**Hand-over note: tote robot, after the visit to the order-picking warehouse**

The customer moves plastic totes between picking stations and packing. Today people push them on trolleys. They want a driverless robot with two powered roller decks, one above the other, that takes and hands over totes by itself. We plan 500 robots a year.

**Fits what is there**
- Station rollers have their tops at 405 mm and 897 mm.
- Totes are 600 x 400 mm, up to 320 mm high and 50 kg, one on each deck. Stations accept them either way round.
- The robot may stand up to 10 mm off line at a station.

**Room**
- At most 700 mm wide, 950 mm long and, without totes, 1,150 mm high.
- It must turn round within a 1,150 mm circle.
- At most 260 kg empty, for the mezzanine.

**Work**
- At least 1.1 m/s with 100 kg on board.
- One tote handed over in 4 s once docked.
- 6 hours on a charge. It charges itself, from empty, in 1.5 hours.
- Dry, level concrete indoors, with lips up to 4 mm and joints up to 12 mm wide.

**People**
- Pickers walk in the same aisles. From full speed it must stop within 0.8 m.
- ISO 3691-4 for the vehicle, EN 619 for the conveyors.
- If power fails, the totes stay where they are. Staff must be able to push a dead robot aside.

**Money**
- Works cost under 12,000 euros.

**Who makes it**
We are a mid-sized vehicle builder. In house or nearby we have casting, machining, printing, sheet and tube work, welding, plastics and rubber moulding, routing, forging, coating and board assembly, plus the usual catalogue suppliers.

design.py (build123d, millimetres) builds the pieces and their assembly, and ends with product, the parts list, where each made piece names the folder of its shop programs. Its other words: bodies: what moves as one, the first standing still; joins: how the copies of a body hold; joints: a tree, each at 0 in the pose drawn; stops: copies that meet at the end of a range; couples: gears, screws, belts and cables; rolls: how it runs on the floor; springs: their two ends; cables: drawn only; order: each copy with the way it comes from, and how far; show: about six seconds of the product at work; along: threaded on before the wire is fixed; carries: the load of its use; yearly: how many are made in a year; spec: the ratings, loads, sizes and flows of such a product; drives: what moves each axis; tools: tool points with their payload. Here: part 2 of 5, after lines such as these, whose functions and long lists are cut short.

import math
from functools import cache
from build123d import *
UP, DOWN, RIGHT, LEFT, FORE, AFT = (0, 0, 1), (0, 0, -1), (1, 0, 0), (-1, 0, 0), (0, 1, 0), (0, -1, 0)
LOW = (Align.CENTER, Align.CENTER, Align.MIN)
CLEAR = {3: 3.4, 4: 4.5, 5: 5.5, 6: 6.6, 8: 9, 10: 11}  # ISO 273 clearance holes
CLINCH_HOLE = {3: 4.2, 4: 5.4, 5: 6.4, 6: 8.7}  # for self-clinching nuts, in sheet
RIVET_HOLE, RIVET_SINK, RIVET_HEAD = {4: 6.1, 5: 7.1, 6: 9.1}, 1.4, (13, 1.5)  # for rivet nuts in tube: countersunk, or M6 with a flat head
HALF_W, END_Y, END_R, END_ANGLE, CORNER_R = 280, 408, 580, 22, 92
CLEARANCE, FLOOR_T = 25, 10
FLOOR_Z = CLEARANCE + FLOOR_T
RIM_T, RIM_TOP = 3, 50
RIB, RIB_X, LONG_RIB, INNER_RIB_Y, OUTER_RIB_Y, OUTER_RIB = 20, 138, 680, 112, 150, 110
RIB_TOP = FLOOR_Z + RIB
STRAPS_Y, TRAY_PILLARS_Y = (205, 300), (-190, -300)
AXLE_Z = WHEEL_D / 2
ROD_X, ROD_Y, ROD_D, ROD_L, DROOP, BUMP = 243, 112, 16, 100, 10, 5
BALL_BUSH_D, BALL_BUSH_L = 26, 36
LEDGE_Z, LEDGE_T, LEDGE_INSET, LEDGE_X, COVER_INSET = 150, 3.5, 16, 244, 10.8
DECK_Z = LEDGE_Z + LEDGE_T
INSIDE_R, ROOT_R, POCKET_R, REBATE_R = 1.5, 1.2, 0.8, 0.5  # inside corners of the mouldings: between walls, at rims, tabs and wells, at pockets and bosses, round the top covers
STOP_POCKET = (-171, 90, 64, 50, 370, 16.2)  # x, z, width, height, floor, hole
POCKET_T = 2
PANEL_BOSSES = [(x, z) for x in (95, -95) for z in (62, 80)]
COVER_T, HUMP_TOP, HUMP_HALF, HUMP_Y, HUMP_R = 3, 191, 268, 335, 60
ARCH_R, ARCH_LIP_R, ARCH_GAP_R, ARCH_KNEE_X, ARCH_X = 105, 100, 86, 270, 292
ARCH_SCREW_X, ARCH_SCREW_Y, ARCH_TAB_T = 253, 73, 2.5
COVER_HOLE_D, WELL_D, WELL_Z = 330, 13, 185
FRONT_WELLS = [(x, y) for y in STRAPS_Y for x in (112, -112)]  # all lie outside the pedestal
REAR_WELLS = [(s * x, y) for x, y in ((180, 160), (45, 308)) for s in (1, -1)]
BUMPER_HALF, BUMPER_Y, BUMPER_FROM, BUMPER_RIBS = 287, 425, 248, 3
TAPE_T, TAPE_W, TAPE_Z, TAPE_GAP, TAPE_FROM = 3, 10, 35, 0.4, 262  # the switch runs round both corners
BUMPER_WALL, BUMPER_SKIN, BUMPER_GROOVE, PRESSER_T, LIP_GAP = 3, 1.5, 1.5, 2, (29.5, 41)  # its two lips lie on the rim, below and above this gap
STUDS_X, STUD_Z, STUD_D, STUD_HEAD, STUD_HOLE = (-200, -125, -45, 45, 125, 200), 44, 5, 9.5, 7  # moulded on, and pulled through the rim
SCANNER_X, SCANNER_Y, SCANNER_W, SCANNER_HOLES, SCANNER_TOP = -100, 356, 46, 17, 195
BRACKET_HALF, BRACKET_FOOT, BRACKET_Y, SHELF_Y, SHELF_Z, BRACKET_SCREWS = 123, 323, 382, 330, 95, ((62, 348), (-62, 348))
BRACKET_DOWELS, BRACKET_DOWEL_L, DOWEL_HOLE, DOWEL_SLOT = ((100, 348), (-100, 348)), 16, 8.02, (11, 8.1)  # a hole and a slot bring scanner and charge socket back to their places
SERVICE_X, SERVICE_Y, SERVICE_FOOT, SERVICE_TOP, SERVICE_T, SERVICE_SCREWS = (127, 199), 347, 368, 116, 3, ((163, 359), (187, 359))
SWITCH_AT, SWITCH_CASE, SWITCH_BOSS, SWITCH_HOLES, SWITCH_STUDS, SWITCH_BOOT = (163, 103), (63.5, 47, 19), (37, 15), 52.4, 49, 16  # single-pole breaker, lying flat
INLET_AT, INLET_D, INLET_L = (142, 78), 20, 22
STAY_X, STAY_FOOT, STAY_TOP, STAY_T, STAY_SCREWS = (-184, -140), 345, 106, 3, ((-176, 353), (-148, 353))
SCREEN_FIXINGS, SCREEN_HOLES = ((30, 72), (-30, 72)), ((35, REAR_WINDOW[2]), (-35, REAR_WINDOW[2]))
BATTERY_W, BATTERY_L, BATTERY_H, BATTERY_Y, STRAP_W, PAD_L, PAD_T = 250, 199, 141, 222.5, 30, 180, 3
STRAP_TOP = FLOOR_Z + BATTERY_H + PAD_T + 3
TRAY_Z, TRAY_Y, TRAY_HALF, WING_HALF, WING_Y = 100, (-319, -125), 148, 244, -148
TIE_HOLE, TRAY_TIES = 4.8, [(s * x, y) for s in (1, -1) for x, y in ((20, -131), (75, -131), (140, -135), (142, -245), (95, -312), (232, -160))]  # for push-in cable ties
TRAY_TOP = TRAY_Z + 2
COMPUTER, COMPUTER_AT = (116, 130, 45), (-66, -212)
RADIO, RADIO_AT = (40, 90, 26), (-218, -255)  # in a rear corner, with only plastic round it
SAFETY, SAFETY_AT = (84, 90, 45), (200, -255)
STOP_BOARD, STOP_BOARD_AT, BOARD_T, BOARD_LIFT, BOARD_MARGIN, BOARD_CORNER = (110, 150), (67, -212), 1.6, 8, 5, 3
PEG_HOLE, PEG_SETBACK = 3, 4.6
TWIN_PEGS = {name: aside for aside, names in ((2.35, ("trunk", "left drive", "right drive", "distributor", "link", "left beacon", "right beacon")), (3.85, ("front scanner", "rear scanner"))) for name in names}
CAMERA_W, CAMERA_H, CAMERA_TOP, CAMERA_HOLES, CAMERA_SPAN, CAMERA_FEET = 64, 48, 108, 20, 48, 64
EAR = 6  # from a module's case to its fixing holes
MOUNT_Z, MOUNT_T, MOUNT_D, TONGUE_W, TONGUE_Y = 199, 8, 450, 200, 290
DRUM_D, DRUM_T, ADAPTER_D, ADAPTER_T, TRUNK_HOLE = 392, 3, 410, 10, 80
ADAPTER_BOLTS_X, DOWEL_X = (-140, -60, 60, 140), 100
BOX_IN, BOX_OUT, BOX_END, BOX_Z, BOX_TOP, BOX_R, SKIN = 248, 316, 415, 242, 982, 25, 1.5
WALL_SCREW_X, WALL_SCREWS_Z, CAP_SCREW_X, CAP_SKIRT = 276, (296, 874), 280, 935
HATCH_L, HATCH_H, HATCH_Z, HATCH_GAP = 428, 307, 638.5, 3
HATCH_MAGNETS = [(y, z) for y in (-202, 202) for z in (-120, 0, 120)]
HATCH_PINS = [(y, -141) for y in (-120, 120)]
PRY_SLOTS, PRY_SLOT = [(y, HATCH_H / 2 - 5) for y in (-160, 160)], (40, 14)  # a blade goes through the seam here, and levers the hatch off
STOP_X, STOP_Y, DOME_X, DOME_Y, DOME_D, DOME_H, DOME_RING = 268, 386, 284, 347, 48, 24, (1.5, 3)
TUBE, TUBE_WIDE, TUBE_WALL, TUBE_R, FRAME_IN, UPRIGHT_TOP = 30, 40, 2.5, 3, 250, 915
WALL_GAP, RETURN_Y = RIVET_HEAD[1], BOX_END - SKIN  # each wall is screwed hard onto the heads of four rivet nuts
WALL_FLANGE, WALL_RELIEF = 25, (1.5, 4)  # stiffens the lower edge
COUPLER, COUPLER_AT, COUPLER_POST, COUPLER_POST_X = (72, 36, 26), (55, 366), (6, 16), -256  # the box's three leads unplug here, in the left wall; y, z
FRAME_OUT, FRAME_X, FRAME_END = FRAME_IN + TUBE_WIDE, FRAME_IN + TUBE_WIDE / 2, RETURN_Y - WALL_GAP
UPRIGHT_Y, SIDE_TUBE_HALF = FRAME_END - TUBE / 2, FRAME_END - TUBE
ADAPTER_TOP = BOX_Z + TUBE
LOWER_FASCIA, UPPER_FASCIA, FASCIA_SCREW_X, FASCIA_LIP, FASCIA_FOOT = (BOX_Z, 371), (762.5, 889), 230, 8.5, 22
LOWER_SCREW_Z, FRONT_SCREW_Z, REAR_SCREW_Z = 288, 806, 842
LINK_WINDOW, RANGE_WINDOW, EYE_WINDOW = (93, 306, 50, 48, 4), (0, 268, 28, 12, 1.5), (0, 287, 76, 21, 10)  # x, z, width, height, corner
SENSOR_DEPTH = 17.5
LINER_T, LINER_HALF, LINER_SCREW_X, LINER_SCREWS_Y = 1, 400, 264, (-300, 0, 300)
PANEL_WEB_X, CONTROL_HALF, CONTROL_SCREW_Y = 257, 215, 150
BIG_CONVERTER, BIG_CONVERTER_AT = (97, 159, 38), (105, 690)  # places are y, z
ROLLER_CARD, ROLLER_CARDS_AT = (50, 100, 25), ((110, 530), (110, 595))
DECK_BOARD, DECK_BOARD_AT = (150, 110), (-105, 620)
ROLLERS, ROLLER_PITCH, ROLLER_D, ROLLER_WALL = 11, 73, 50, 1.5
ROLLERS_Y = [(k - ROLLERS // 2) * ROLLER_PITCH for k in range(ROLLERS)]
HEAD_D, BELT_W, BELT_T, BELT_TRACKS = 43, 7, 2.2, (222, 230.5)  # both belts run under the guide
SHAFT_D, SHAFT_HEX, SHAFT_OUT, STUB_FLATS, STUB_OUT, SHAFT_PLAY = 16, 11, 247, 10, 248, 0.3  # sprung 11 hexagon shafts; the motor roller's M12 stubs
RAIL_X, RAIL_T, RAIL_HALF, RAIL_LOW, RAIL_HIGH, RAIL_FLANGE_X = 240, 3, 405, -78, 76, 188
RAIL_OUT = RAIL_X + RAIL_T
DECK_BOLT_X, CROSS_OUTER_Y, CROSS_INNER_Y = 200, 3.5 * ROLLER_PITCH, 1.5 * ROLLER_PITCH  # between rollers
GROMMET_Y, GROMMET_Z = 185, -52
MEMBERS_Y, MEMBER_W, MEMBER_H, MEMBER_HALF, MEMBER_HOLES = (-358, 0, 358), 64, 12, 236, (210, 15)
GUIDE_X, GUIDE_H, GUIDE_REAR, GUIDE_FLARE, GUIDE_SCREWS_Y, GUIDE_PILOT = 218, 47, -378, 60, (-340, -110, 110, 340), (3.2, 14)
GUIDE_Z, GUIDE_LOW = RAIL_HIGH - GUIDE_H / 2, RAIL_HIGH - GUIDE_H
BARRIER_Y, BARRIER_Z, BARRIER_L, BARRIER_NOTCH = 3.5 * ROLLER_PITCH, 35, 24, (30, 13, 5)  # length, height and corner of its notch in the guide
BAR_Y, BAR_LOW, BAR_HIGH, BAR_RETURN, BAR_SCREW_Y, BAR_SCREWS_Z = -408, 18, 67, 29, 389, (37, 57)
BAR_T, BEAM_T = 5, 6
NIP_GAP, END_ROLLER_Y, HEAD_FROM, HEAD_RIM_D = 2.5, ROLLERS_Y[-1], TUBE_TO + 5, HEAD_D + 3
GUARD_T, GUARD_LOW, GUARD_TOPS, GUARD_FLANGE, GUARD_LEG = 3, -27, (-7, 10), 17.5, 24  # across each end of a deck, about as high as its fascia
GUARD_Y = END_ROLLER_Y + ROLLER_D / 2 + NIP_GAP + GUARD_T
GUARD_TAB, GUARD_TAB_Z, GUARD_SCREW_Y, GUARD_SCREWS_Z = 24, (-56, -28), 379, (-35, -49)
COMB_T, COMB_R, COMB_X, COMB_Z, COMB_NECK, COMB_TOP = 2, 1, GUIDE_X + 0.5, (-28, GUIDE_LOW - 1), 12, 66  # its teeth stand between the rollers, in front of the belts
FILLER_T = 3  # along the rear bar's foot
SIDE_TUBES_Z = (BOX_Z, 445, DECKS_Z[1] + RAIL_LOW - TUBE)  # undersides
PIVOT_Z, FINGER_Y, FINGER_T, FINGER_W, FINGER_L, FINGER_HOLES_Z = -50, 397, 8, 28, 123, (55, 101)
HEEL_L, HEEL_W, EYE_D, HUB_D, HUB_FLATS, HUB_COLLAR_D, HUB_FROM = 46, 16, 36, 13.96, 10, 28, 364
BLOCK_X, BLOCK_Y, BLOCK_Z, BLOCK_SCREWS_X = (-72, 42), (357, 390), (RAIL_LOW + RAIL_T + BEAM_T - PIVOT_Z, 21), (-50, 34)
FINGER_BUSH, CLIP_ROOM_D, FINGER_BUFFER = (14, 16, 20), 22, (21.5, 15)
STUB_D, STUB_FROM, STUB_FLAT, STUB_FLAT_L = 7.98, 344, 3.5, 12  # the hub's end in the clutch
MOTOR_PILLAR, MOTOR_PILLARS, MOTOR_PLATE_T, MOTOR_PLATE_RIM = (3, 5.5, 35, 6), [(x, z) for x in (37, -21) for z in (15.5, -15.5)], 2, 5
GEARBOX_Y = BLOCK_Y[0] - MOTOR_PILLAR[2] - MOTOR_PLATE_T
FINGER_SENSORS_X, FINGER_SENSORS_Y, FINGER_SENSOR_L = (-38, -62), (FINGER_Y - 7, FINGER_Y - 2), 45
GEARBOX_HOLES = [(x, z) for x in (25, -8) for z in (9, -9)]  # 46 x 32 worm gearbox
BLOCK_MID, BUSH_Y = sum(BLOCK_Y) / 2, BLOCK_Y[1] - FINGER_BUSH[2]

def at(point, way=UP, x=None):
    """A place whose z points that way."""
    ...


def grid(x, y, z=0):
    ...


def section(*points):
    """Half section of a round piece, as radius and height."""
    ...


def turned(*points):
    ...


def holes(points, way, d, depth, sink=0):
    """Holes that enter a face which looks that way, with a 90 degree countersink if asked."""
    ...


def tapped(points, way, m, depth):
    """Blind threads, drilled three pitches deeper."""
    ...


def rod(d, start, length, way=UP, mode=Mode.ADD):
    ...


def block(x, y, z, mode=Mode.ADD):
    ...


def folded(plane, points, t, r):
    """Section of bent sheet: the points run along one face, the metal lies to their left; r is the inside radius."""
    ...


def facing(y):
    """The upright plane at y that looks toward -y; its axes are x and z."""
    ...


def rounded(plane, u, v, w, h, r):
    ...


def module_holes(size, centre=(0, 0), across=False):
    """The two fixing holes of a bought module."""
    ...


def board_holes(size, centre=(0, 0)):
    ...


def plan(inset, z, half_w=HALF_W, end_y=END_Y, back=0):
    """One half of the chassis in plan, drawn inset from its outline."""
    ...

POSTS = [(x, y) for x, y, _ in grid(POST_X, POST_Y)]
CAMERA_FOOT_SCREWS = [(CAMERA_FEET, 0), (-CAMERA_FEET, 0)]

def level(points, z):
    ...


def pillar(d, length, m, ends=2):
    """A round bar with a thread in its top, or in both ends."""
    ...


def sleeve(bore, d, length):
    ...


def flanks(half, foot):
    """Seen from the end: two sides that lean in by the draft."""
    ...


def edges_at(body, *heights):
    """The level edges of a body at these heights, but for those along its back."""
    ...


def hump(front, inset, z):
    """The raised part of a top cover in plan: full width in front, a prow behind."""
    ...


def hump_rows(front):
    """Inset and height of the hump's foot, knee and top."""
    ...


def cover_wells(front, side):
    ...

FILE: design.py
@cache
def cover_skin(front, side):
    """Each top cover parts lengthwise at its scanner."""
    seam = SCANNER_X * front
    with BuildPart() as deck:
        block((-400, 400), (-450, 450), (DECK_Z, DECK_Z + COVER_T))
        loft([hump(front, *row) for row in hump_rows(front)], ruled=True)
        fillet(deck.faces().filter_by(Plane.XY).sort_by(Axis.Z)[1].inner_wires()[0].edges(), ROOT_R)
        extrude(plan(COVER_INSET, DECK_Z, back=-20), amount=HUMP_TOP, dir=UP, mode=Mode.INTERSECT)
    with BuildPart() as skin:
        rod(2 * ARCH_R, (-ARCH_X, 0, AXLE_Z), 2 * ARCH_X, RIGHT)  # the hoods over the wheels
        extrude(flanks(HALF_W - COVER_INSET, DECK_Z), amount=ARCH_R, both=True, mode=Mode.INTERSECT)
        add(deck.part)
        with BuildSketch(Plane.YZ):  # the seam between the two covers
            Polygon((-400, 0), (-2.5, 0), (1.5, 200), (-400, 200))
        extrude(amount=400, both=True, mode=Mode.SUBTRACT)
        with BuildSketch(Plane.XZ):
            Polygon(*[(seam + side * x, z) for x, z in ((-500, 0), (-2.8, 0), (1.2, 200), (-500, 200))][::side])
        extrude(amount=450, both=True, mode=Mode.SUBTRACT)
        with Locations(*level(cover_wells(front, side), WELL_Z)):
            Cone(WELL_D / 2, WELL_D / 2 + 0.4, 8, align=LOW, mode=Mode.SUBTRACT)
        fillet(edges_at(skin, WELL_Z).filter_by(GeomType.CIRCLE), ROOT_R)
    return skin.part


@cache
def cover_room(front, side):
    (_, foot), (lean, knee), (top, _) = hump_rows(front)
    foot, knee, roof = foot - 2, knee - 1.3, HUMP_TOP - COVER_T
    rows = ((COVER_T, foot), (lean + COVER_T, knee), (top + 1.3, roof))
    with BuildPart() as room:
        for (inset, z), (next_inset, next_z) in zip(rows, rows[1:]):
            extrude(hump(front, inset, z), amount=next_z - z, taper=math.degrees(math.atan2(next_inset - inset, next_z - z)))
        fillet(edges_at(room, knee, roof), INSIDE_R)
        with Locations(*level(cover_wells(front, side), STRAP_TOP)):
            Cone(WELL_D / 2 + 2.5, WELL_D / 2 + 2.9, 8, align=LOW, mode=Mode.SUBTRACT)
        fillet([e for wire in room.faces().sort_by(Axis.Z)[-1].inner_wires() for e in wire.edges()], ROOT_R)
        rod(2 * (ARCH_R - COVER_T - 0.3), (-400, 0, AXLE_Z), 800, RIGHT)
    return room.part


def cover(front, side):
    with BuildPart() as shell:
        add(cover_skin(front, side))
        add(cover_room(front, side), mode=Mode.SUBTRACT)
        rod(COVER_HOLE_D, (0, 0, STRAP_TOP), 20, mode=Mode.SUBTRACT)
        run_out = 10 if front and side < 0 else 0  # here the scanner's notch breaks through the edge
        extrude(rounded(Plane.XY.offset(LEDGE_Z), SCANNER_X * front, SCANNER_Y + run_out, SCANNER_W + (10 if front else 28), SCANNER_W + 10 + 2 * run_out, 5), amount=50, taper=-1, mode=Mode.SUBTRACT)
        holes(level(cover_wells(front, side), WELL_Z), UP, CLEAR[5], COVER_T)
        with Locations((side * ARCH_SCREW_X, ARCH_SCREW_Y, LEDGE_Z)):  # for the wheel arch's screw
            Cone(4.2, 5, 45, align=LOW, mode=Mode.SUBTRACT)
    return shell.part


def make_front_cover():
    return cover(True, 1)


def make_front_side_cover():
    return cover(True, -1)


def make_rear_cover():
    return cover(False, 1)


def make_rear_side_cover():
    return cover(False, -1)


def bumper_studs():
    with BuildPart() as studs:
        for x in STUDS_X:
            inside = END_Y - END_R + math.sqrt((END_R - RIM_T) ** 2 - x**2)
            with Locations(at((x, inside, STUD_Z), AFT)):
                add(turned((0, -2.5), (STUD_HEAD / 2, -2.5), (STUD_HEAD / 2, 2.5), (STUD_D / 2 - 0.5, 6), (0, 6)))
        extrude(plan(RIM_T, CLEARANCE), amount=RIM_TOP, dir=UP, mode=Mode.INTERSECT)
        for x in STUDS_X:
            rod(STUD_D, (x, END_Y - END_R + math.sqrt(END_R**2 - x**2) + 2, STUD_Z), 8, AFT)
        extrude(plan(-BUMPER_SKIN, CLEARANCE), amount=RIM_TOP, dir=UP, mode=Mode.INTERSECT)
    return studs.part


def bumper_room():
    """The chassis's outline, and the chamber inside the bumper"""
    low, high = CLEARANCE + BUMPER_SKIN, RIM_TOP - BUMPER_SKIN
    with BuildPart() as room:
        extrude(plan(BUMPER_WALL, low, BUMPER_HALF, BUMPER_Y), amount=high - low, dir=UP)
        block((-400, 400), (0, 450), (TAPE_Z - PRESSER_T / 2, TAPE_Z + PRESSER_T / 2), Mode.SUBTRACT)
        extrude(plan(-TAPE_T - TAPE_GAP, low), amount=high - low, dir=UP)
        for start, end in ((low, LIP_GAP[0]), (LIP_GAP[1], high)):
            extrude(plan(-BUMPER_SKIN, start), amount=end - start, dir=UP, mode=Mode.SUBTRACT)
        block((-400, 400), (0, BUMPER_FROM + BUMPER_WALL), (low, high), Mode.SUBTRACT)  # closed ends
        extrude(plan(0, -20), amount=120, dir=UP)
    return room.part


def make_bumper():
    step = (RIM_TOP - CLEARANCE + 1) / BUMPER_RIBS
    with BuildPart() as bead:
        extrude(plan(0, CLEARANCE, BUMPER_HALF, BUMPER_Y), amount=step - 1, dir=UP)
        fillet([e for e in bead.edges() if e.center().Y > 1 and e.bounding_box().size.Z < 0.1], BUMPER_GROOVE)
    with BuildPart() as bumper:
        with Locations(*[(0, 0, k * step) for k in range(BUMPER_RIBS)]):
            add(bead.part)
        extrude(plan(BUMPER_GROOVE, CLEARANCE + 2, BUMPER_HALF, BUMPER_Y), amount=RIM_TOP - CLEARANCE - 4, dir=UP)
        block((-400, 400), (BUMPER_FROM, 450), (0, 60), Mode.INTERSECT)
        add(bumper_room(), mode=Mode.SUBTRACT)
        add(bumper_studs())
    return bumper.part


# ---- Chassis fittings

SHELF_HOLES = [(x + s * SCANNER_HOLES, SCANNER_Y) for x in (0, SCANNER_X) for s in (1, -1)]


def make_end_bracket():
    with BuildPart() as bracket:
        extrude(folded(Plane.YZ, [(BRACKET_FOOT, FLOOR_Z), (BRACKET_Y, FLOOR_Z), (BRACKET_Y, SHELF_Z), (SHELF_Y, SHELF_Z)], 3, 3), amount=BRACKET_HALF, both=True)
        holes(level(BRACKET_SCREWS, FLOOR_Z + 3), UP, CLEAR[5], 3)
        holes(level(BRACKET_DOWELS[:1], FLOOR_Z + 3), UP, DOWEL_HOLE, 3)  # reamed
        extrude(rounded(Plane.XY.offset(FLOOR_Z), *BRACKET_DOWELS[1], *DOWEL_SLOT, DOWEL_SLOT[1] / 2), amount=3, mode=Mode.SUBTRACT)
        holes(level(SHELF_HOLES, SHELF_Z), UP, CLINCH_HOLE[4], 3)
        holes(level(BRACKET_SCREWS, SHELF_Z) + level(SHELF_HOLES[:2], FLOOR_Z + 3), UP, 9.5, 3)  # for the screws across from them, and the driver
        holes([(x, BRACKET_Y, z) for x, z in PANEL_BOSSES], FORE, CLEAR[4], 3)
        holes([(x, BRACKET_Y, z) for x, z in SCREEN_FIXINGS], FORE, CLINCH_HOLE[4], 3)
    return bracket.part


def make_stop_stay():
    """Stands behind an end panel, and takes the blow on its stop button down to the floor plate."""
    x, z, _, _, floor, d = STOP_POCKET
    face = floor - POCKET_T
    with BuildPart() as stay:
        extrude(folded(Plane.YZ.offset(STAY_X[0]), [(STAY_FOOT, FLOOR_Z), (face, FLOOR_Z), (face, STAY_TOP)], STAY_T, STAY_T), amount=STAY_X[1] - STAY_X[0])
        holes([(x, face, z)], FORE, d + 0.8, STAY_T)
        holes(level(STAY_SCREWS, FLOOR_Z + STAY_T), UP, CLEAR[5] + 0.3, STAY_T)
    return stay.part


SERVICE_BACK = SERVICE_Y - SERVICE_T
SWITCH_SCREWS = [(SWITCH_AT[0] + s * SWITCH_HOLES / 2, SWITCH_AT[1]) for s in (1, -1)]


def make_service_bracket():
    """Holds the main switch and the service inlet behind the front panel's flap."""
    with BuildPart() as bracket:
        extrude(folded(Plane.YZ.offset(SERVICE_X[0]), [(SERVICE_BACK, SERVICE_TOP), (SERVICE_BACK, FLOOR_Z), (SERVICE_FOOT, FLOOR_Z)], SERVICE_T, SERVICE_T), amount=SERVICE_X[1] - SERVICE_X[0])
        extrude(rounded(facing(SERVICE_Y), *SWITCH_AT, SWITCH_BOSS[0] + 1, SWITCH_BOSS[1] + 1, 1), amount=SERVICE_T, mode=Mode.SUBTRACT)
        holes([(x, SERVICE_Y, z) for x, z in SWITCH_SCREWS], FORE, CLEAR[3], SERVICE_T)
        holes([(INLET_AT[0], SERVICE_Y, INLET_AT[1])], FORE, INLET_D + 0.5, SERVICE_T)
        holes(level(SERVICE_SCREWS, FLOOR_Z + SERVICE_T), UP, CLEAR[5], SERVICE_T)
    return bracket.part


def make_screen_plate():
    with BuildPart() as plate:
        extrude(rounded(facing(BRACKET_Y), 0, 104, 92, 84, 5), amount=2, dir=FORE)
        holes([(x, BRACKET_Y + 2, z) for x, z in SCREEN_FIXINGS], FORE, CLEAR[4], 2)
        holes([(x, BRACKET_Y + 2, z) for x, z in SCREEN_HOLES], FORE, CLEAR[3], 2)
        holes([(35, BRACKET_Y + 2, 106)], FORE, 10, 2)  # the screen's cable
    return plate.part


def make_battery_strap():
    leg, foot, top = BATTERY_W / 2 + 0.5, RIB_X + 14, STRAP_TOP - 3 - RIB_TOP
    with BuildPart() as strap:
        extrude(folded(Plane.XZ, [(-foot, 0), (-leg, 0), (-leg, top), (leg, top), (leg, 0), (foot, 0)], 3, 2.5), amount=STRAP_W / 2, both=True)
        holes([(s * RIB_X, 0, 3) for s in (1, -1)], UP, CLEAR[5], 3)
        holes([(x, 0, top + 3) for x, _ in FRONT_WELLS[:2]], UP, CLINCH_HOLE[5], 3)
    return strap.part


TRAY_PILLARS = [(s * RIB_X, y) for y in TRAY_PILLARS_Y for s in (1, -1)]
COVER_PILLARS = [(-x, -y) for x, y in REAR_WELLS]
TRAY_MODULE_SCREWS = [*module_holes(COMPUTER, COMPUTER_AT), *module_holes(SAFETY, SAFETY_AT), *module_holes(RADIO, RADIO_AT)]


def make_tray():
    right = [(WING_HALF, TRAY_Y[0]), (WING_HALF, WING_Y), (TRAY_HALF, WING_Y), (TRAY_HALF, TRAY_Y[1])]
    with BuildPart() as tray:
        with BuildSketch(Plane.XY.offset(TRAY_Z)) as outline:
            Polygon(*right, *[(-x, y) for x, y in right[::-1]])
            fillet(outline.vertices(), 6)
        extrude(amount=2)
        holes(level(TRAY_TIES, TRAY_TOP), UP, TIE_HOLE, 2)
        holes(level(TRAY_PILLARS, TRAY_TOP), UP, CLEAR[5], 2)
        holes(level(COVER_PILLARS, TRAY_TOP), UP, CLINCH_HOLE[5], 2)
        holes(level(TRAY_MODULE_SCREWS, TRAY_TOP), UP, CLINCH_HOLE[4], 2)
        holes(level(board_holes(STOP_BOARD, STOP_BOARD_AT), TRAY_TOP), UP, CLINCH_HOLE[3], 2)
    return tray.part


def make_camera_bracket():
    leg, foot, top = CAMERA_SPAN, CAMERA_FEET + 8, CAMERA_TOP - FLOOR_Z
    with BuildPart() as bracket:
        extrude(folded(Plane.XZ, [(-foot, 0), (-leg, 0), (-leg, top), (leg, top), (leg, 0), (foot, 0)], 2, 2), amount=CAMERA_W / 2, both=True)
        holes(level(CAMERA_FOOT_SCREWS, 2), UP, CLEAR[4], 2)
        holes([(s * CAMERA_HOLES, 0, top + 2) for s in (1, -1)], UP, CLEAR[4], 2)
    return bracket.part


def board(size, sockets):
    # Molex Micro-Fit 3.0 right-angle sockets snap in with one peg, from four columns on with two
    pegs = [(x - u * PEG_SETBACK + v * aside, y - v * PEG_SETBACK - u * aside) for name, ((x, y), (u, v, _)) in sockets.items() for aside in ((-TWIN_PEGS[name], TWIN_PEGS[name]) if name in TWIN_PEGS else (0,))]
    with BuildPart() as card:
        extrude(rounded(Plane.XY, 0, 0, *size, BOARD_CORNER), amount=BOARD_T)
        holes(level(board_holes(size), BOARD_T), UP, 3.2, BOARD_T)
        holes(level(pegs, BOARD_T), UP, PEG_HOLE, BOARD_T)
    return card.part


def plugs(size, pitch, edges):
    """Where each socket's mouth lies on a board, and the way it looks; they are evenly spaced along their edge."""
    places = {}
    for way, names in edges.items():
        for k, name in enumerate(names):
            along = (k - (len(names) - 1) / 2) * pitch
            places[name] = ((along, way[1] * size[1] / 2) if way[1] else (way[0] * size[0] / 2, along), way)
    return places


STOP_PLUGS = plugs(STOP_BOARD, 17.5, {
    FORE: ("computer", "distributor", "trunk", "left drive", "right drive"),
    AFT: ("supply", "stop lamp", "reset", "rear scanner", "rear tape"),
    RIGHT: ("rear stop", "front tape", "pilot", "front stop", "front scanner", "charge coil", "deck coil"),
})
DECK_PLUGS = plugs(DECK_BOARD, 16, {
    AFT: ("trunk", "lower front barrier", "lower finger", "lower finger up", "lower finger down", "link", "range", "lower rear barrier"),
    FORE: ("upper finger", "upper finger up", "upper finger down", "upper front barrier", "left beacon", "upper rear barrier"),
    RIGHT: ("lower emitters", "left stop", "right beacon", "right stop", "upper emitters"),
    LEFT: ("lower card", "upper card", "supply"),
})


def make_stop_board():
    return board(STOP_BOARD, STOP_PLUGS)


def make_deck_board():
    return board(DECK_BOARD, DECK_PLUGS)


# ---- Pedestal

ADAPTER_BOLTS = [(x, s * CROSS_INNER_Y) for s in (1, -1) for x in ADAPTER_BOLTS_X]
DOWELS = [(s * DOWEL_X, s * CROSS_INNER_Y) for s in (1, -1)]
DRUM_H = ADAPTER_TOP - ADAPTER_T - MOUNT_Z - MOUNT_T


def make_mount_plate():
    with BuildPart() as plate:
        with BuildSketch():
            Circle(MOUNT_D / 2)
            with Locations((0, TONGUE_Y / 2)):
                RectangleRounded(TONGUE_W, TONGUE_Y, 15)
            Circle(TRUNK_HOLE / 2, mode=Mode.SUBTRACT)
        extrude(amount=MOUNT_T)
        holes(level(POSTS, MOUNT_T), UP, CLEAR[10], MOUNT_T)
    return plate.part


def make_drum():
    with BuildPart() as drum:
        revolve(section((DRUM_D / 2 - DRUM_T, 0), (DRUM_D / 2, 0), (DRUM_D / 2, DRUM_H), (DRUM_D / 2 - DRUM_T, DRUM_H)), Axis.Z)
    return drum.part


def make_adapter_plate():
    with BuildPart() as plate:
        Cylinder(ADAPTER_D / 2, ADAPTER_T, align=LOW)
        holes([(0, 0, ADAPTER_T)], UP, TRUNK_HOLE, ADAPTER_T)
        holes(level(POSTS, ADAPTER_T), UP, 24, ADAPTER_T)  # for the posts' screws and their key
        holes(level(ADAPTER_BOLTS, ADAPTER_T), UP, 10, ADAPTER_T)
        holes(level(DOWELS, ADAPTER_T), UP, 8, ADAPTER_T)  # H7
    return plate.part


# ---- Box frame


def box_section(plane, w, h):
    with BuildSketch(plane) as tube:
        RectangleRounded(w, h, TUBE_R)
        RectangleRounded(w - 2 * TUBE_WALL, h - 2 * TUBE_WALL, TUBE_R - TUBE_WALL, mode=Mode.SUBTRACT)
    return tube.sketch


def rivet_holes(points, way, m):
    holes(points, way, RIVET_HOLE[m], TUBE_WALL, RIVET_HOLE[m] + RIVET_SINK)


def make_upright():
    with BuildPart() as tube:
        extrude(box_section(Plane.XY, TUBE_WIDE, TUBE), amount=UPRIGHT_TOP - BOX_Z)
        for way in (FORE, AFT):  # drilled right through, so that one piece serves all four corners
            holes([(WALL_SCREW_X - FRAME_X, way[1] * TUBE / 2, z - BOX_Z) for z in WALL_SCREWS_Z], way, RIVET_HOLE[6], TUBE_WALL)
    return tube.part


def make_sill():
    with BuildPart() as tube:
        extrude(box_section(Plane.XZ, TUBE_WIDE, TUBE), amount=SIDE_TUBE_HALF, both=True)
    return tube.part


def make_side_tube():
    with BuildPart() as tube:
        extrude(box_section(Plane.XZ, TUBE_WIDE, TUBE), amount=SIDE_TUBE_HALF, both=True)
        rivet_holes([(LINER_SCREW_X - FRAME_X, y, -TUBE / 2) for y in LINER_SCREWS_Y], DOWN, 4)
        rivet_holes([(TUBE_WIDE / 2, s * CONTROL_SCREW_Y, 0) for s in (1, -1)], RIGHT, 5)
    return tube.part


def make_base_tube():
    with BuildPart() as tube:
        extrude(box_section(Plane.YZ, TUBE, TUBE), amount=FRAME_OUT - 8, both=True)
        holes([(x, 0, TUBE / 2) for x in ADAPTER_BOLTS_X], UP, 18, TUBE_WALL)
        holes([(x, 0, -TUBE / 2) for x in ADAPTER_BOLTS_X], DOWN, CLEAR[10], TUBE_WALL)
        holes([(s * DOWEL_X, 0, -TUBE / 2) for s in (1, -1)], DOWN, 8.8, TUBE_WALL)
    return tube.part


def deck_tube(half):
    with BuildPart() as tube:
        extrude(box_section(Plane.YZ, TUBE, TUBE), amount=half, both=True)
        rivet_holes([(s * DECK_BOLT_X, 0, TUBE / 2) for s in (1, -1)], UP, 6)
    return tube.part


def make_lower_deck_tube():
    return deck_tube(FRAME_OUT - 8)


def make_upper_deck_tube():
    return deck_tube(FRAME_IN)


CAP_POST_Z = SIDE_TUBES_Z[2] + TUBE


def make_cap_post():
    return pillar(14, BOX_TOP - SKIN - CAP_POST_Z, 8, 1)


COUPLER_X, COUPLER_SCREWS = COUPLER_POST_X - COUPLER_POST[0] / 2, module_holes(COUPLER, COUPLER_AT)


def make_coupler_post():
    with BuildPart() as post:
        Box(*COUPLER_POST, COUPLER_SCREWS[0][1] + EAR - ADAPTER_TOP, align=LOW)
        holes([(-COUPLER_POST[0] / 2, 0, z - ADAPTER_TOP) for _, z in COUPLER_SCREWS], LEFT, 4, COUPLER_POST[0])
    return post.part


def make_fascia_lug():
    with BuildPart() as lug:
        extrude(folded(Plane.XY, [(0, -26), (0, 0), (FASCIA_SCREW_X - FRAME_IN - 12, 0)], 3, 3), amount=11, both=True)
        holes([(FASCIA_SCREW_X - FRAME_IN, 0, 0)], FORE, CLINCH_HOLE[6], 3)
    return lug.part


# ---- Box skin; both sides are drawn on the right, and the left one is turned round


def wall(hatch):
    flat, (gap, rise) = BOX_END - BOX_R - 2, WALL_RELIEF
    with BuildPart() as sheet:
        extrude(folded(Plane.XY.offset(BOX_Z), [(BOX_IN, -BOX_END), (BOX_OUT, -BOX_END), (BOX_OUT, BOX_END), (BOX_IN, BOX_END)], SKIN, BOX_R - SKIN), amount=BOX_TOP - BOX_Z)
        block((BOX_IN, BOX_OUT), (-flat, flat), (BOX_Z, BOX_Z + rise), Mode.SUBTRACT)
        extrude(folded(Plane.XZ, [(BOX_OUT - WALL_FLANGE, BOX_Z), (BOX_OUT, BOX_Z), (BOX_OUT, BOX_Z + rise)], SKIN, SKIN), amount=flat - gap, both=True)
        for way in (FORE, AFT):
            holes([(WALL_SCREW_X, way[1] * BOX_END, z) for z in WALL_SCREWS_Z], way, CLEAR[6], SKIN)
        if hatch:
            extrude(rounded(Plane.YZ.offset(BOX_OUT), 0, HATCH_Z, HATCH_L, HATCH_H, 4), amount=-SKIN, mode=Mode.SUBTRACT)
    return sheet.part


def make_plain_wall():
    return wall(False)


def make_hatch_wall():
    return wall(True)

def make_wall_cap():
    with BuildPart() as cap:
        extrude(folded(Plane.XZ, [(BOX_OUT, BOX_TOP), (BOX_IN, BOX_TOP), (BOX_IN, CAP_SKIRT)], SKIN, SKIN), amount=BOX_END, both=True)
        extrude(rounded(Plane.XY, 0, 0, 2 * (BOX_OUT - SKIN), 2 * RETURN_Y, BOX_R - SKIN), amount=BOX_TOP, mode=Mode.INTERSECT)
        holes(level([(STOP_X, STOP_Y), (DOME_X, -DOME_Y)], BOX_TOP), UP, 16.2, SKIN)
        holes([(CAP_SCREW_X, 0, BOX_TOP)], UP, CLEAR[8], SKIN)
    return cap.part


def make_liner():
    x, low, high, tip = FRAME_IN - LINER_T, SIDE_TUBES_Z[1] - LINER_T, SIDE_TUBES_Z[2], LINER_SCREW_X + 8
    with BuildPart() as liner:
        extrude(folded(Plane.XZ, [(tip, high), (x, high), (x, low), (tip, low)], LINER_T, LINER_T), amount=SIDE_TUBE_HALF - 6, both=True)
        block((x, FRAME_IN), (-LINER_HALF, LINER_HALF), (low + 3, high - 3))  # laps over the uprights
        for z in (low + LINER_T, high):
            holes([(LINER_SCREW_X, y, z) for y in LINER_SCREWS_Y], UP, CLEAR[4], LINER_T)
    return liner.part


def make_hatch():
    with BuildPart() as hatch:
        extrude(rounded(Plane.XY, 0, 0, HATCH_L - 2 * HATCH_GAP, HATCH_H - 2 * HATCH_GAP, 2), amount=SKIN)
    return hatch.part


def make_hatch_frame():
    with BuildPart() as frame:
        with BuildSketch():
            RectangleRounded(HATCH_L + 32, HATCH_H + 32, 8)
            RectangleRounded(HATCH_L - 46, HATCH_H - 46, 8, mode=Mode.SUBTRACT)
            with Locations(*PRY_SLOTS):
                RectangleRounded(*PRY_SLOT, 3, mode=Mode.SUBTRACT)
        extrude(amount=-3)
        holes(level(HATCH_MAGNETS, 0), UP, 10.2, 3)
        holes(level(HATCH_PINS, 0), UP, 6.2, 3)
    return frame.part


def fascia(span, screw_z, windows=()):
    low, high = span
    with BuildPart() as sheet:
        extrude(folded(Plane.YZ, [(BOX_END - FASCIA_FOOT, low), (BOX_END, low), (BOX_END, high), (BOX_END - FASCIA_LIP, high)], SKIN, SKIN), amount=BOX_IN - 0.8, both=True)
        holes([(s * FASCIA_SCREW_X, BOX_END, screw_z) for s in (1, -1)], FORE, CLEAR[6], SKIN)
        for window in windows:
            extrude(rounded(facing(BOX_END), *window), amount=SKIN, mode=Mode.SUBTRACT)
    return sheet.part


def make_lower_front_fascia():
    return fascia(LOWER_FASCIA, LOWER_SCREW_Z, (LINK_WINDOW, RANGE_WINDOW))


def make_lower_rear_fascia():
    return fascia(LOWER_FASCIA, LOWER_SCREW_Z, (EYE_WINDOW,))


def make_upper_front_fascia():
    return fascia(UPPER_FASCIA, FRONT_SCREW_Z)


def make_upper_rear_fascia():
    return fascia(UPPER_FASCIA, REAR_SCREW_Z)


SENSOR_Y = BOX_END - SENSOR_DEPTH


def sensor_holes(window):
    return [(window[0] + s * (window[2] / 2 - 5), window[1]) for s in (1, -1)]


def sensor_lead(window):
    return window[1] - window[3] / 2 + 6


def sensor_bracket(windows):
    """Stands on a fascia's lower flange, with a tongue behind each window"""
    low = BOX_Z + SKIN
    left, right = min(w[0] - w[2] / 2 for w in windows) - 2, max(w[0] + w[2] / 2 for w in windows) + 2
    with BuildPart() as bracket:
        extrude(folded(Plane.YZ.offset(left), [(SENSOR_Y - SKIN, low + 10), (SENSOR_Y - SKIN, low), (BOX_END - 4, low)], SKIN, SKIN), amount=right - left)
        for window in windows:
            x, z, w = window[:3]
            block((x - w / 2 - 2, x + w / 2 + 2), (SENSOR_Y - SKIN, SENSOR_Y), (low + 10, z + 8))
            holes([(u, SENSOR_Y, v) for u, v in sensor_holes(window)], FORE, CLEAR[3], SKIN)
            holes([(x, SENSOR_Y, sensor_lead(window))], FORE, 7, SKIN)
    return bracket.part


def make_front_sensor_bracket():
    return sensor_bracket((LINK_WINDOW, RANGE_WINDOW))


def make_rear_sensor_bracket():
    return sensor_bracket((EYE_WINDOW,))


CONTROL_SCREWS = [(s * CONTROL_SCREW_Y, z + TUBE / 2) for z in SIDE_TUBES_Z[1:] for s in (1, -1)]
WALL_MODULE_SCREWS = [*module_holes(BIG_CONVERTER, BIG_CONVERTER_AT, True), *[p for place in ROLLER_CARDS_AT for p in module_holes(ROLLER_CARD, place, True)]]


def make_control_panel():  # behind the hatch
    low, high, face, web = SIDE_TUBES_Z[1], SIDE_TUBES_Z[2] + TUBE, -FRAME_OUT, 2 - PANEL_WEB_X
    with BuildPart() as sheet:
        extrude(folded(Plane.XZ, [(face, low + 4), (face, low + 36), (web, low + 36), (web, high - 40), (face, high - 40), (face, high - 4)], 2, 2), amount=CONTROL_HALF, both=True)
        holes([(face, y, z) for y, z in CONTROL_SCREWS], RIGHT, CLEAR[5], 2)
        holes([(web, y, z) for y, z in WALL_MODULE_SCREWS], RIGHT, CLINCH_HOLE[4], 2)
        holes([(web, y, z) for y in (-200, 0, 205) for z in (500, 560, 630, 735)], RIGHT, TIE_HOLE, 2)
        holes([(web, y, z) for y, z in board_holes(DECK_BOARD, DECK_BOARD_AT)], RIGHT, CLINCH_HOLE[3], 2)
    return sheet.part


# ---- Roller decks

FREE_ROLLERS_Y = [y for y in ROLLERS_Y if y]
MEMBER_Z = RAIL_LOW + RAIL_T


def make_rail():
    web, slot = lambda points: [(RAIL_OUT, y, z) for y, z in points], (STUB_FLATS + SHAFT_PLAY) / 2
    with BuildPart() as rail:
        extrude(folded(Plane.XZ, [(RAIL_FLANGE_X, RAIL_LOW), (RAIL_OUT, RAIL_LOW), (RAIL_OUT, RAIL_HIGH)], RAIL_T, RAIL_T), amount=RAIL_HALF, both=True)
        with BuildSketch(Plane.YZ.offset(RAIL_X)):
            with Locations(*[(y, 0) for y in FREE_ROLLERS_Y]):
                RegularPolygon((SHAFT_HEX + SHAFT_PLAY) / 2, 6, major_radius=False)
            Polygon((-slot, -6), (slot, -6), (slot, RAIL_HIGH - 4), (slot + 2, RAIL_HIGH), (-slot - 2, RAIL_HIGH), (-slot, RAIL_HIGH - 4))  # the motor roller drops in, and its flats take the torque
        extrude(amount=RAIL_T, mode=Mode.SUBTRACT)
        holes(web((y, GUIDE_Z) for y in GUIDE_SCREWS_Y), RIGHT, 4.8, RAIL_T)
        holes(web((s * BARRIER_Y, BARRIER_Z) for s in (1, -1)), RIGHT, 8, RAIL_T)  # M8 x 1
        holes(web((s * GUARD_SCREW_Y, z) for s in (1, -1) for z in GUARD_SCREWS_Z), RIGHT, CLEAR[4], RAIL_T)
        holes(web((s * BAR_SCREW_Y, z) for s in (1, -1) for z in BAR_SCREWS_Z), RIGHT, CLEAR[5], RAIL_T)
        holes(web((s * GROMMET_Y, GROMMET_Z) for s in (1, -1)), RIGHT, 20, RAIL_T)
        holes([(MEMBER_HOLES[0], y + s * MEMBER_HOLES[1], MEMBER_Z) for y in MEMBERS_Y for s in (1, -1)], UP, CLEAR[5], RAIL_T)
        holes([(DECK_BOLT_X, s * CROSS_OUTER_Y, MEMBER_Z) for s in (1, -1)], UP, 7.5, RAIL_T)
    return rail.part


def make_cross_member():
    half = MEMBER_W / 2
    with BuildPart() as member:
        extrude(folded(Plane.YZ, [(-half, MEMBER_H), (-half, 0), (half, 0), (half, MEMBER_H)], 2, 2), amount=MEMBER_HALF, both=True)
        holes(grid(*MEMBER_HOLES, 2), UP, CLINCH_HOLE[5], 2)
    return member.part


def make_finger_beam():  # solid, since the tote's push twists it
    with BuildPart() as beam:
        extrude(rounded(Plane.XY, 0, 0, 2 * MEMBER_HALF, MEMBER_W, 3), amount=BEAM_T)
        holes(grid(*MEMBER_HOLES, BEAM_T), UP, 5, BEAM_T)
        holes([(x, BLOCK_MID - MEMBERS_Y[2], BEAM_T) for x in BLOCK_SCREWS_X], UP, CLEAR[6], BEAM_T)
    return beam.part


GUIDE_BACKS = {1: RAIL_X - COMB_T, -1: RAIL_X}  # the belt guard lies behind the right one


def guide(side):
    back, (length, height, corner) = GUIDE_BACKS[side], BARRIER_NOTCH
    flare = (back - GUIDE_X) * math.tan(math.radians(GUIDE_FLARE))
    with BuildPart() as strip:
        with BuildSketch(Plane.XY.offset(GUIDE_LOW)):
            Polygon(*[(side * x, y) for x, y in ((back, GUIDE_REAR), (back, RAIL_HALF), (GUIDE_X, RAIL_HALF - flare), (GUIDE_X, GUIDE_REAR))][::side])
        extrude(amount=GUIDE_H, dir=UP)
        for s in (1, -1):
            extrude(rounded(Plane.YZ, s * BARRIER_Y, GUIDE_LOW, length, 2 * height, corner), amount=RAIL_X, both=True, mode=Mode.SUBTRACT)
        holes([(side * back, y, GUIDE_Z) for y in GUIDE_SCREWS_Y], (side, 0, 0), *GUIDE_PILOT)
    return strip.part


def make_right_guide():
    return guide(1)


def make_left_guide():
    return guide(-1)


def make_belt_guard():
    (low, high), reach, back = COMB_Z, HEAD_RIM_D / 2 + NIP_GAP, RAIL_X - COMB_T
    with BuildPart() as comb:
        extrude(folded(Plane.XZ, [(back, COMB_TOP), (back, high), (COMB_X, high), (COMB_X, low)], COMB_T, COMB_R), amount=-GUIDE_REAR, both=True)
        with BuildSketch(Plane.YZ.offset(COMB_X)):
            with Locations(*[(y, 0) for y in ROLLERS_Y]):
                Circle(reach)
                Rectangle(2 * reach, -low, align=(Align.CENTER, Align.MAX))
                Rectangle(COMB_NECK, high, align=(Align.CENTER, Align.MIN))
            with Locations(*[(s * (END_ROLLER_Y + reach), 0) for s in (1, -1)]):
                Rectangle(2 * reach, 2 * high)
        extrude(amount=2 * COMB_T + COMB_R, mode=Mode.SUBTRACT)
        holes([(RAIL_X, y, GUIDE_Z) for y in GUIDE_SCREWS_Y], RIGHT, 4.8, COMB_T)
        holes([(RAIL_X, s * BARRIER_Y, BARRIER_Z) for s in (1, -1)], RIGHT, 9, COMB_T)
    return comb.part


def nip_guard(top):
    """An angle close along the end roller, with a leg and a tab at each end"""
    t, leg, relief = GUARD_T, RAIL_X - GUARD_LEG, GUARD_LOW + 2.5 * GUARD_T
    web = (GUARD_Y - t, GUARD_Y)
    with BuildPart() as guard:
        extrude(folded(Plane.XY.offset(GUARD_TAB_Z[0]), [(RAIL_X, GUARD_Y - GUARD_TAB), (RAIL_X, GUARD_Y), (leg, GUARD_Y)], t, t), amount=GUARD_TAB_Z[1] - GUARD_TAB_Z[0])
        block((leg, RAIL_X - 2.5 * t), web, (GUARD_TAB_Z[1], relief))
        holes([(RAIL_X, GUARD_SCREW_Y, z) for z in GUARD_SCREWS_Z], RIGHT, 4, t)
        mirror(about=Plane.YZ)
        block((1 - RAIL_X, RAIL_X - 1), web, (relief, top))
        extrude(folded(Plane.YZ, [(GUARD_Y - GUARD_FLANGE, GUARD_LOW), (GUARD_Y, GUARD_LOW), (GUARD_Y, relief)], t, t), amount=leg - t, both=True)
    return guard.part


def make_lower_nip_guard():
    return nip_guard(GUARD_TOPS[0])


def make_upper_nip_guard():
    return nip_guard(GUARD_TOPS[1])


def make_rear_bar():
    tip = BAR_Y + BAR_RETURN
    with BuildPart() as bar:
        extrude(folded(Plane.XY.offset(BAR_LOW), [(-RAIL_X, tip), (-RAIL_X, BAR_Y), (RAIL_X, BAR_Y), (RAIL_X, tip)], BAR_T, BAR_T), amount=BAR_HIGH - BAR_LOW)
        rod(ROLLER_D + 2 * NIP_GAP, (-RAIL_X, -END_ROLLER_Y, 0), 2 * RAIL_X, RIGHT, Mode.SUBTRACT)  # follows the last roller
        for way in (RIGHT, LEFT):
            holes([(way[0] * RAIL_X, -BAR_SCREW_Y, z) for z in BAR_SCREWS_Z], way, 5, BAR_T)
    return bar.part


def make_bar_filler():
    """Closes the gap between the rear bar and the last roller, and steps in along its head"""
    back, half, step = BAR_Y + BAR_T, RAIL_X - BAR_T, HEAD_FROM + NIP_GAP
    tube, head = (-END_ROLLER_Y - math.sqrt((d / 2 + NIP_GAP) ** 2 - BAR_LOW**2) for d in (ROLLER_D, HEAD_D + 2 * BELT_T))
    with BuildPart() as filler:
        with BuildSketch(Plane.XY.offset(BAR_LOW)):
            Polygon((half - BAR_T, back), (half, back + BAR_T), (half, head), (step, head), (step, tube), (-half, tube), (-half, back + BAR_T), (BAR_T - half, back))
        extrude(amount=FILLER_T)
    return filler.part


# ---- Stop fingers


def make_finger():
    with BuildPart() as finger:
        with BuildSketch(facing(FINGER_Y)) as outline:
            with Locations((0, (FINGER_L - FINGER_W / 2) / 2)):
                RectangleRounded(FINGER_W, FINGER_L + FINGER_W / 2, 11)
            with Locations((-HEEL_L / 2, 0)):
                RectangleRounded(HEEL_L, HEEL_W, 3)
            Circle(EYE_D / 2)
        extrude(amount=FINGER_T, dir=FORE)
        with BuildSketch(facing(FINGER_Y)):
            Circle(HUB_D / 2 + 0.12)
            Rectangle(HUB_FLATS + 0.2, FINGER_W, mode=Mode.INTERSECT)
        extrude(amount=FINGER_T, dir=FORE, mode=Mode.SUBTRACT)
        holes([(0, FINGER_Y, z) for z in FINGER_HOLES_Z], AFT, CLEAR[3], FINGER_T)
        holes([(FINGER_SENSORS_X[0], FINGER_Y, 0)], AFT, 5, FINGER_T)
    return finger.part


HUB_TO, COLLAR_FROM, CLIP_GROOVE = FINGER_Y + FINGER_T - 0.3, BLOCK_Y[1] + 0.2, (13.4, BUSH_Y - 1.2, 1.1)
FLATS_FROM = COLLAR_FROM - 0.6
HUB_THREAD, BUFFER_THREAD, PILLAR_THREAD = 12, 11, 8


def make_finger_hub():  # along z, which becomes y
    groove_d, groove_at, groove_w = CLIP_GROOVE
    with BuildPart() as hub:
        rod(HUB_D, (0, 0, HUB_FROM), HUB_TO - HUB_FROM)
        chamfer(hub.edges().filter_by(GeomType.CIRCLE), 0.4)
        rod(STUB_D, (0, 0, STUB_FROM), HUB_FROM - STUB_FROM)
        chamfer(hub.edges().group_by(Axis.Z)[0], 0.4)
        block((-STUB_D, STUB_D), (-STUB_D, -STUB_FLAT), (STUB_FROM, STUB_FROM + STUB_FLAT_L), Mode.SUBTRACT)  # for the clutch's set screw
        rod(HUB_COLLAR_D, (0, 0, COLLAR_FROM), FINGER_Y - COLLAR_FROM)
        with Locations((0, 0, groove_at)):
            add(sleeve(groove_d, HUB_COLLAR_D, groove_w), mode=Mode.SUBTRACT)
        for s in (1, -1):
            block((s * HUB_FLATS / 2, s * HUB_COLLAR_D), (-HUB_COLLAR_D, HUB_COLLAR_D), (FLATS_FROM, HUB_TO), Mode.SUBTRACT)  # the collar stays tall to back the blade
        tapped([(0, 0, HUB_TO)], UP, 6, HUB_THREAD)
    return hub.part


def make_finger_block():
    rear, front = BLOCK_Y
    face = lambda points: [(x, front, z) for x, z in points]
    with BuildPart() as body:
        block(BLOCK_X, BLOCK_Y, BLOCK_Z)
        holes(face([(0, 0)]), FORE, FINGER_BUSH[1], front - rear, FINGER_BUSH[1] + 0.6)  # H7
        holes([(0, rear, 0)], AFT, CLIP_ROOM_D, BUSH_Y - rear)
        tapped([(x, rear, z) for x, z in MOTOR_PILLARS], AFT, 3, PILLAR_THREAD)
        holes(face((x, 0) for x in FINGER_SENSORS_X), FORE, 8, front - rear)  # M8 x 1
        tapped(face([FINGER_BUFFER]), FORE, 4, BUFFER_THREAD)
        tapped([(x, BLOCK_MID, BLOCK_Z[0]) for x in BLOCK_SCREWS_X], DOWN, 6, 12)
    return body.part


def make_motor_plate():
    """Carries the gear motor behind the clutch; its screws go tight once the clutch has centred it"""
    (right, top), _, (left, _), _ = MOTOR_PILLARS
    with BuildPart() as plate:
        extrude(rounded(facing(GEARBOX_Y), (left + right) / 2, 0, right - left + 2 * MOTOR_PLATE_RIM, 2 * (top + MOTOR_PLATE_RIM), 3), amount=MOTOR_PLATE_T, dir=FORE)
        holes([(x, GEARBOX_Y, z) for x, z in GEARBOX_HOLES + MOTOR_PILLARS], AFT, CLEAR[3], MOTOR_PLATE_T)
        holes([(0, GEARBOX_Y, 0)], AFT, 11, MOTOR_PLATE_T)
    return plate.part


# ---- Catalogue units, to their data sheets


def make_ball_bush():
    with BuildPart() as bush:
        add(sleeve(ROD_D + 0.02, BALL_BUSH_D, BALL_BUSH_L))
        chamfer(bush.edges().filter_by(GeomType.CIRCLE), 0.5)
    return bush.part


PARALLEL_KEY_B = 6  # width
PARALLEL_KEY_H = 6  # height
PARALLEL_KEY_L = 32  # length over the round ends
PARALLEL_KEY_CHAMFER = 0.3  # chamfer of the long edges


def make_parallel_key_key():
    with BuildPart() as key:
        with BuildSketch():
            SlotOverall(PARALLEL_KEY_L, PARALLEL_KEY_B)
        extrude(amount=PARALLEL_KEY_H)
        chamfer(key.faces().sort_by(Axis.Z)[0].edges() + key.faces().sort_by(Axis.Z)[-1].edges(), PARALLEL_KEY_CHAMFER)
    return key.part


HEXAGON_STANDOFF_MALE_M = 3  # both threads, major diameter
HEXAGON_STANDOFF_MALE_PITCH = 0.5  # thread pitch
HEXAGON_STANDOFF_MALE_L = 8  # length of the hexagon, the height that it gives
HEXAGON_STANDOFF_MALE_STUD = 6  # stud length
HEXAGON_STANDOFF_MALE_AF = 5.5  # width across flats
HEXAGON_STANDOFF_MALE_DEPTH = 6  # female thread depth


def make_hexagon_standoff_male_standoff():
    up, down = (Align.CENTER, Align.CENTER, Align.MIN), (Align.CENTER, Align.CENTER, Align.MAX)
    with BuildPart() as standoff:
        Cylinder(0.59 * HEXAGON_STANDOFF_MALE_AF, HEXAGON_STANDOFF_MALE_L, align=up)
        chamfer(standoff.edges().filter_by(GeomType.CIRCLE), 0.08 * HEXAGON_STANDOFF_MALE_AF)  # turned ends, which cut the hexagon's corners
        with BuildSketch():
            RegularPolygon(HEXAGON_STANDOFF_MALE_AF / 2, 6, major_radius=False, rotation=30)
        extrude(amount=HEXAGON_STANDOFF_MALE_L, mode=Mode.INTERSECT)
        with Locations((0, 0, HEXAGON_STANDOFF_MALE_L)):
            Cylinder(HEXAGON_STANDOFF_MALE_M / 2, HEXAGON_STANDOFF_MALE_DEPTH, align=down, mode=Mode.SUBTRACT)  # female thread, at its major diameter
        Cylinder(HEXAGON_STANDOFF_MALE_M / 2 - 0.65 * HEXAGON_STANDOFF_MALE_PITCH, 1.5 * HEXAGON_STANDOFF_MALE_PITCH, align=down)  # undercut
        with Locations((0, 0, -1.5 * HEXAGON_STANDOFF_MALE_PITCH)):
            Cylinder(HEXAGON_STANDOFF_MALE_M / 2, HEXAGON_STANDOFF_MALE_STUD - 1.5 * HEXAGON_STANDOFF_MALE_PITCH, align=down)  # stud
        chamfer(standoff.edges().group_by(Axis.Z)[0], 0.6 * HEXAGON_STANDOFF_MALE_PITCH)
    return standoff.part


RUBBER_GROMMET_HOLE = 20  # hole in the panel
RUBBER_GROMMET_T = 3  # panel thickness
RUBBER_GROMMET_BORE = 15  # bore, for the cable
RUBBER_GROMMET_OD = 25  # flange diameter
RUBBER_GROMMET_F = 2  # flange thickness, each side
RUBBER_GROMMET_H = 7  # height over all
RUBBER_GROMMET_SKIN = 0  # skin that closes the bore at the outer face, 0 if open


def make_rubber_grommet_grommet():
    with BuildPart() as grommet:
        with Locations((0, 0, RUBBER_GROMMET_F / 2), (0, 0, -RUBBER_GROMMET_T - RUBBER_GROMMET_F / 2)):
            Cylinder(RUBBER_GROMMET_OD / 2, RUBBER_GROMMET_F)
        fillet(grommet.edges(), 0.4 * RUBBER_GROMMET_F)
        with Locations((0, 0, -RUBBER_GROMMET_T / 2)):
            Cylinder(RUBBER_GROMMET_HOLE / 2, RUBBER_GROMMET_T)  # the groove that the panel sits in
        with Locations((0, 0, RUBBER_GROMMET_F - RUBBER_GROMMET_SKIN)):
            Cylinder(RUBBER_GROMMET_BORE / 2, RUBBER_GROMMET_H - RUBBER_GROMMET_SKIN, align=(Align.CENTER, Align.CENTER, Align.MAX), mode=Mode.SUBTRACT)
        rims = grommet.edges().filter_by(GeomType.CIRCLE).filter_by(lambda e: abs(e.radius - RUBBER_GROMMET_BORE / 2) < 0.01).sort_by(Axis.Z)
        fillet(rims[:1] if RUBBER_GROMMET_SKIN else rims, 0.2 * RUBBER_GROMMET_F)
    return grommet.part


WORM_GEAR_MOTOR_BOX_L = 46  # gearbox length
WORM_GEAR_MOTOR_BOX_W = 32  # gearbox width
WORM_GEAR_MOTOR_BOX_H = 25  # gearbox height
WORM_GEAR_MOTOR_END = 14.5  # from the shaft to the gearbox's far end
WORM_GEAR_MOTOR_MOTOR = 24.4  # motor diameter
WORM_GEAR_MOTOR_MOTOR_L = 31  # motor length
WORM_GEAR_MOTOR_SHAFT = 6  # output shaft's diameter
WORM_GEAR_MOTOR_OUT = 14  # shaft beyond the mounting face
WORM_GEAR_MOTOR_FLAT = 5.5  # shaft across its flat
WORM_GEAR_MOTOR_FLAT_L = 11  # length of the flat
WORM_GEAR_MOTOR_BACK = 0  # shaft beyond the other side (0 = one shaft end)
WORM_GEAR_MOTOR_BOSS = 10  # diameter of the bush round the shaft
WORM_GEAR_MOTOR_BOSS_H = 0.8  # height of that bush
WORM_GEAR_MOTOR_HX = 33  # fixing holes, along the gearbox
WORM_GEAR_MOTOR_HY = 18  # fixing holes, across
WORM_GEAR_MOTOR_SCREW = 3  # fixing thread, metric coarse
WORM_GEAR_MOTOR_DEEP = 5  # depth of the thread


def make_worm_gear_motor_gearbox():
    mid = WORM_GEAR_MOTOR_END - WORM_GEAR_MOTOR_BOX_L / 2
    with BuildPart() as gearbox:
        with Locations((mid, 0, -WORM_GEAR_MOTOR_BOX_H / 2)):
            Box(WORM_GEAR_MOTOR_BOX_L, WORM_GEAR_MOTOR_BOX_W, WORM_GEAR_MOTOR_BOX_H)
        fillet(gearbox.edges().filter_by(Axis.Z), 3)
        with BuildSketch(Plane.XY.offset(-2)):
            with Locations((mid, 0)):
                RectangleRounded(WORM_GEAR_MOTOR_BOX_L, WORM_GEAR_MOTOR_BOX_W, 3)
                RectangleRounded(WORM_GEAR_MOTOR_BOX_L - 0.8, WORM_GEAR_MOTOR_BOX_W - 0.8, 2.6, mode=Mode.SUBTRACT)
        extrude(amount=-0.4, mode=Mode.SUBTRACT)  # the joint under the cover plate
        with Locations((0, 0, WORM_GEAR_MOTOR_BOSS_H / 2)):
            Cylinder(WORM_GEAR_MOTOR_BOSS / 2, WORM_GEAR_MOTOR_BOSS_H)
        with Locations((0, 0, -WORM_GEAR_MOTOR_BOX_H / 2)):
            Cylinder(WORM_GEAR_MOTOR_SHAFT / 2 + 0.05, 2 * WORM_GEAR_MOTOR_BOX_H, mode=Mode.SUBTRACT)
        with Locations(*[(mid + x * WORM_GEAR_MOTOR_HX / 2, y * WORM_GEAR_MOTOR_HY / 2, -WORM_GEAR_MOTOR_DEEP / 2) for x in (-1, 1) for y in (-1, 1)]):
            Cylinder(WORM_GEAR_MOTOR_SCREW / 2, WORM_GEAR_MOTOR_DEEP, mode=Mode.SUBTRACT)
    return gearbox.part


def make_worm_gear_motor_motor():
    back = WORM_GEAR_MOTOR_END - WORM_GEAR_MOTOR_BOX_L - WORM_GEAR_MOTOR_MOTOR_L
    with BuildPart() as motor:
        with Locations(Location((back + WORM_GEAR_MOTOR_MOTOR_L / 2, 0, -WORM_GEAR_MOTOR_BOX_H / 2), (0, 90, 0))):
            Cylinder(WORM_GEAR_MOTOR_MOTOR / 2, WORM_GEAR_MOTOR_MOTOR_L)
        fillet(motor.faces().sort_by(Axis.X)[0].edges(), 1.5)
        with Locations(Location((back - 1.2, 0, -WORM_GEAR_MOTOR_BOX_H / 2), (0, 90, 0))):
            Cylinder(WORM_GEAR_MOTOR_MOTOR * 0.2, 2.4)  # the rear bearing
    return motor.part


def make_worm_gear_motor_tags():
    back = WORM_GEAR_MOTOR_END - WORM_GEAR_MOTOR_BOX_L - WORM_GEAR_MOTOR_MOTOR_L
    with BuildPart() as tags:
        with Locations((back - 4, WORM_GEAR_MOTOR_MOTOR * 0.33, -WORM_GEAR_MOTOR_BOX_H / 2), (back - 4, -WORM_GEAR_MOTOR_MOTOR * 0.33, -WORM_GEAR_MOTOR_BOX_H / 2)):
            Box(8, 0.5, 2.8)
            Cylinder(0.6, 3, rotation=(90, 0, 0), mode=Mode.SUBTRACT)
    return tags.part


def make_worm_gear_motor_shaft():
    with BuildPart() as shaft:
        with Locations((0, 0, (WORM_GEAR_MOTOR_OUT - WORM_GEAR_MOTOR_BOX_H - WORM_GEAR_MOTOR_BACK) / 2)):
            Cylinder(WORM_GEAR_MOTOR_SHAFT / 2, WORM_GEAR_MOTOR_OUT + WORM_GEAR_MOTOR_BOX_H + WORM_GEAR_MOTOR_BACK)
        chamfer(shaft.edges().filter_by(GeomType.CIRCLE), 0.4)
        with Locations((WORM_GEAR_MOTOR_FLAT, 0, WORM_GEAR_MOTOR_OUT - WORM_GEAR_MOTOR_FLAT_L / 2)):
            Box(WORM_GEAR_MOTOR_SHAFT, WORM_GEAR_MOTOR_SHAFT, WORM_GEAR_MOTOR_FLAT_L, mode=Mode.SUBTRACT)
        if WORM_GEAR_MOTOR_BACK:
            with Locations((WORM_GEAR_MOTOR_FLAT, 0, WORM_GEAR_MOTOR_FLAT_L / 2 - WORM_GEAR_MOTOR_BOX_H - WORM_GEAR_MOTOR_BACK)):
                Box(WORM_GEAR_MOTOR_SHAFT, WORM_GEAR_MOTOR_SHAFT, WORM_GEAR_MOTOR_FLAT_L, mode=Mode.SUBTRACT)
    return shaft.part
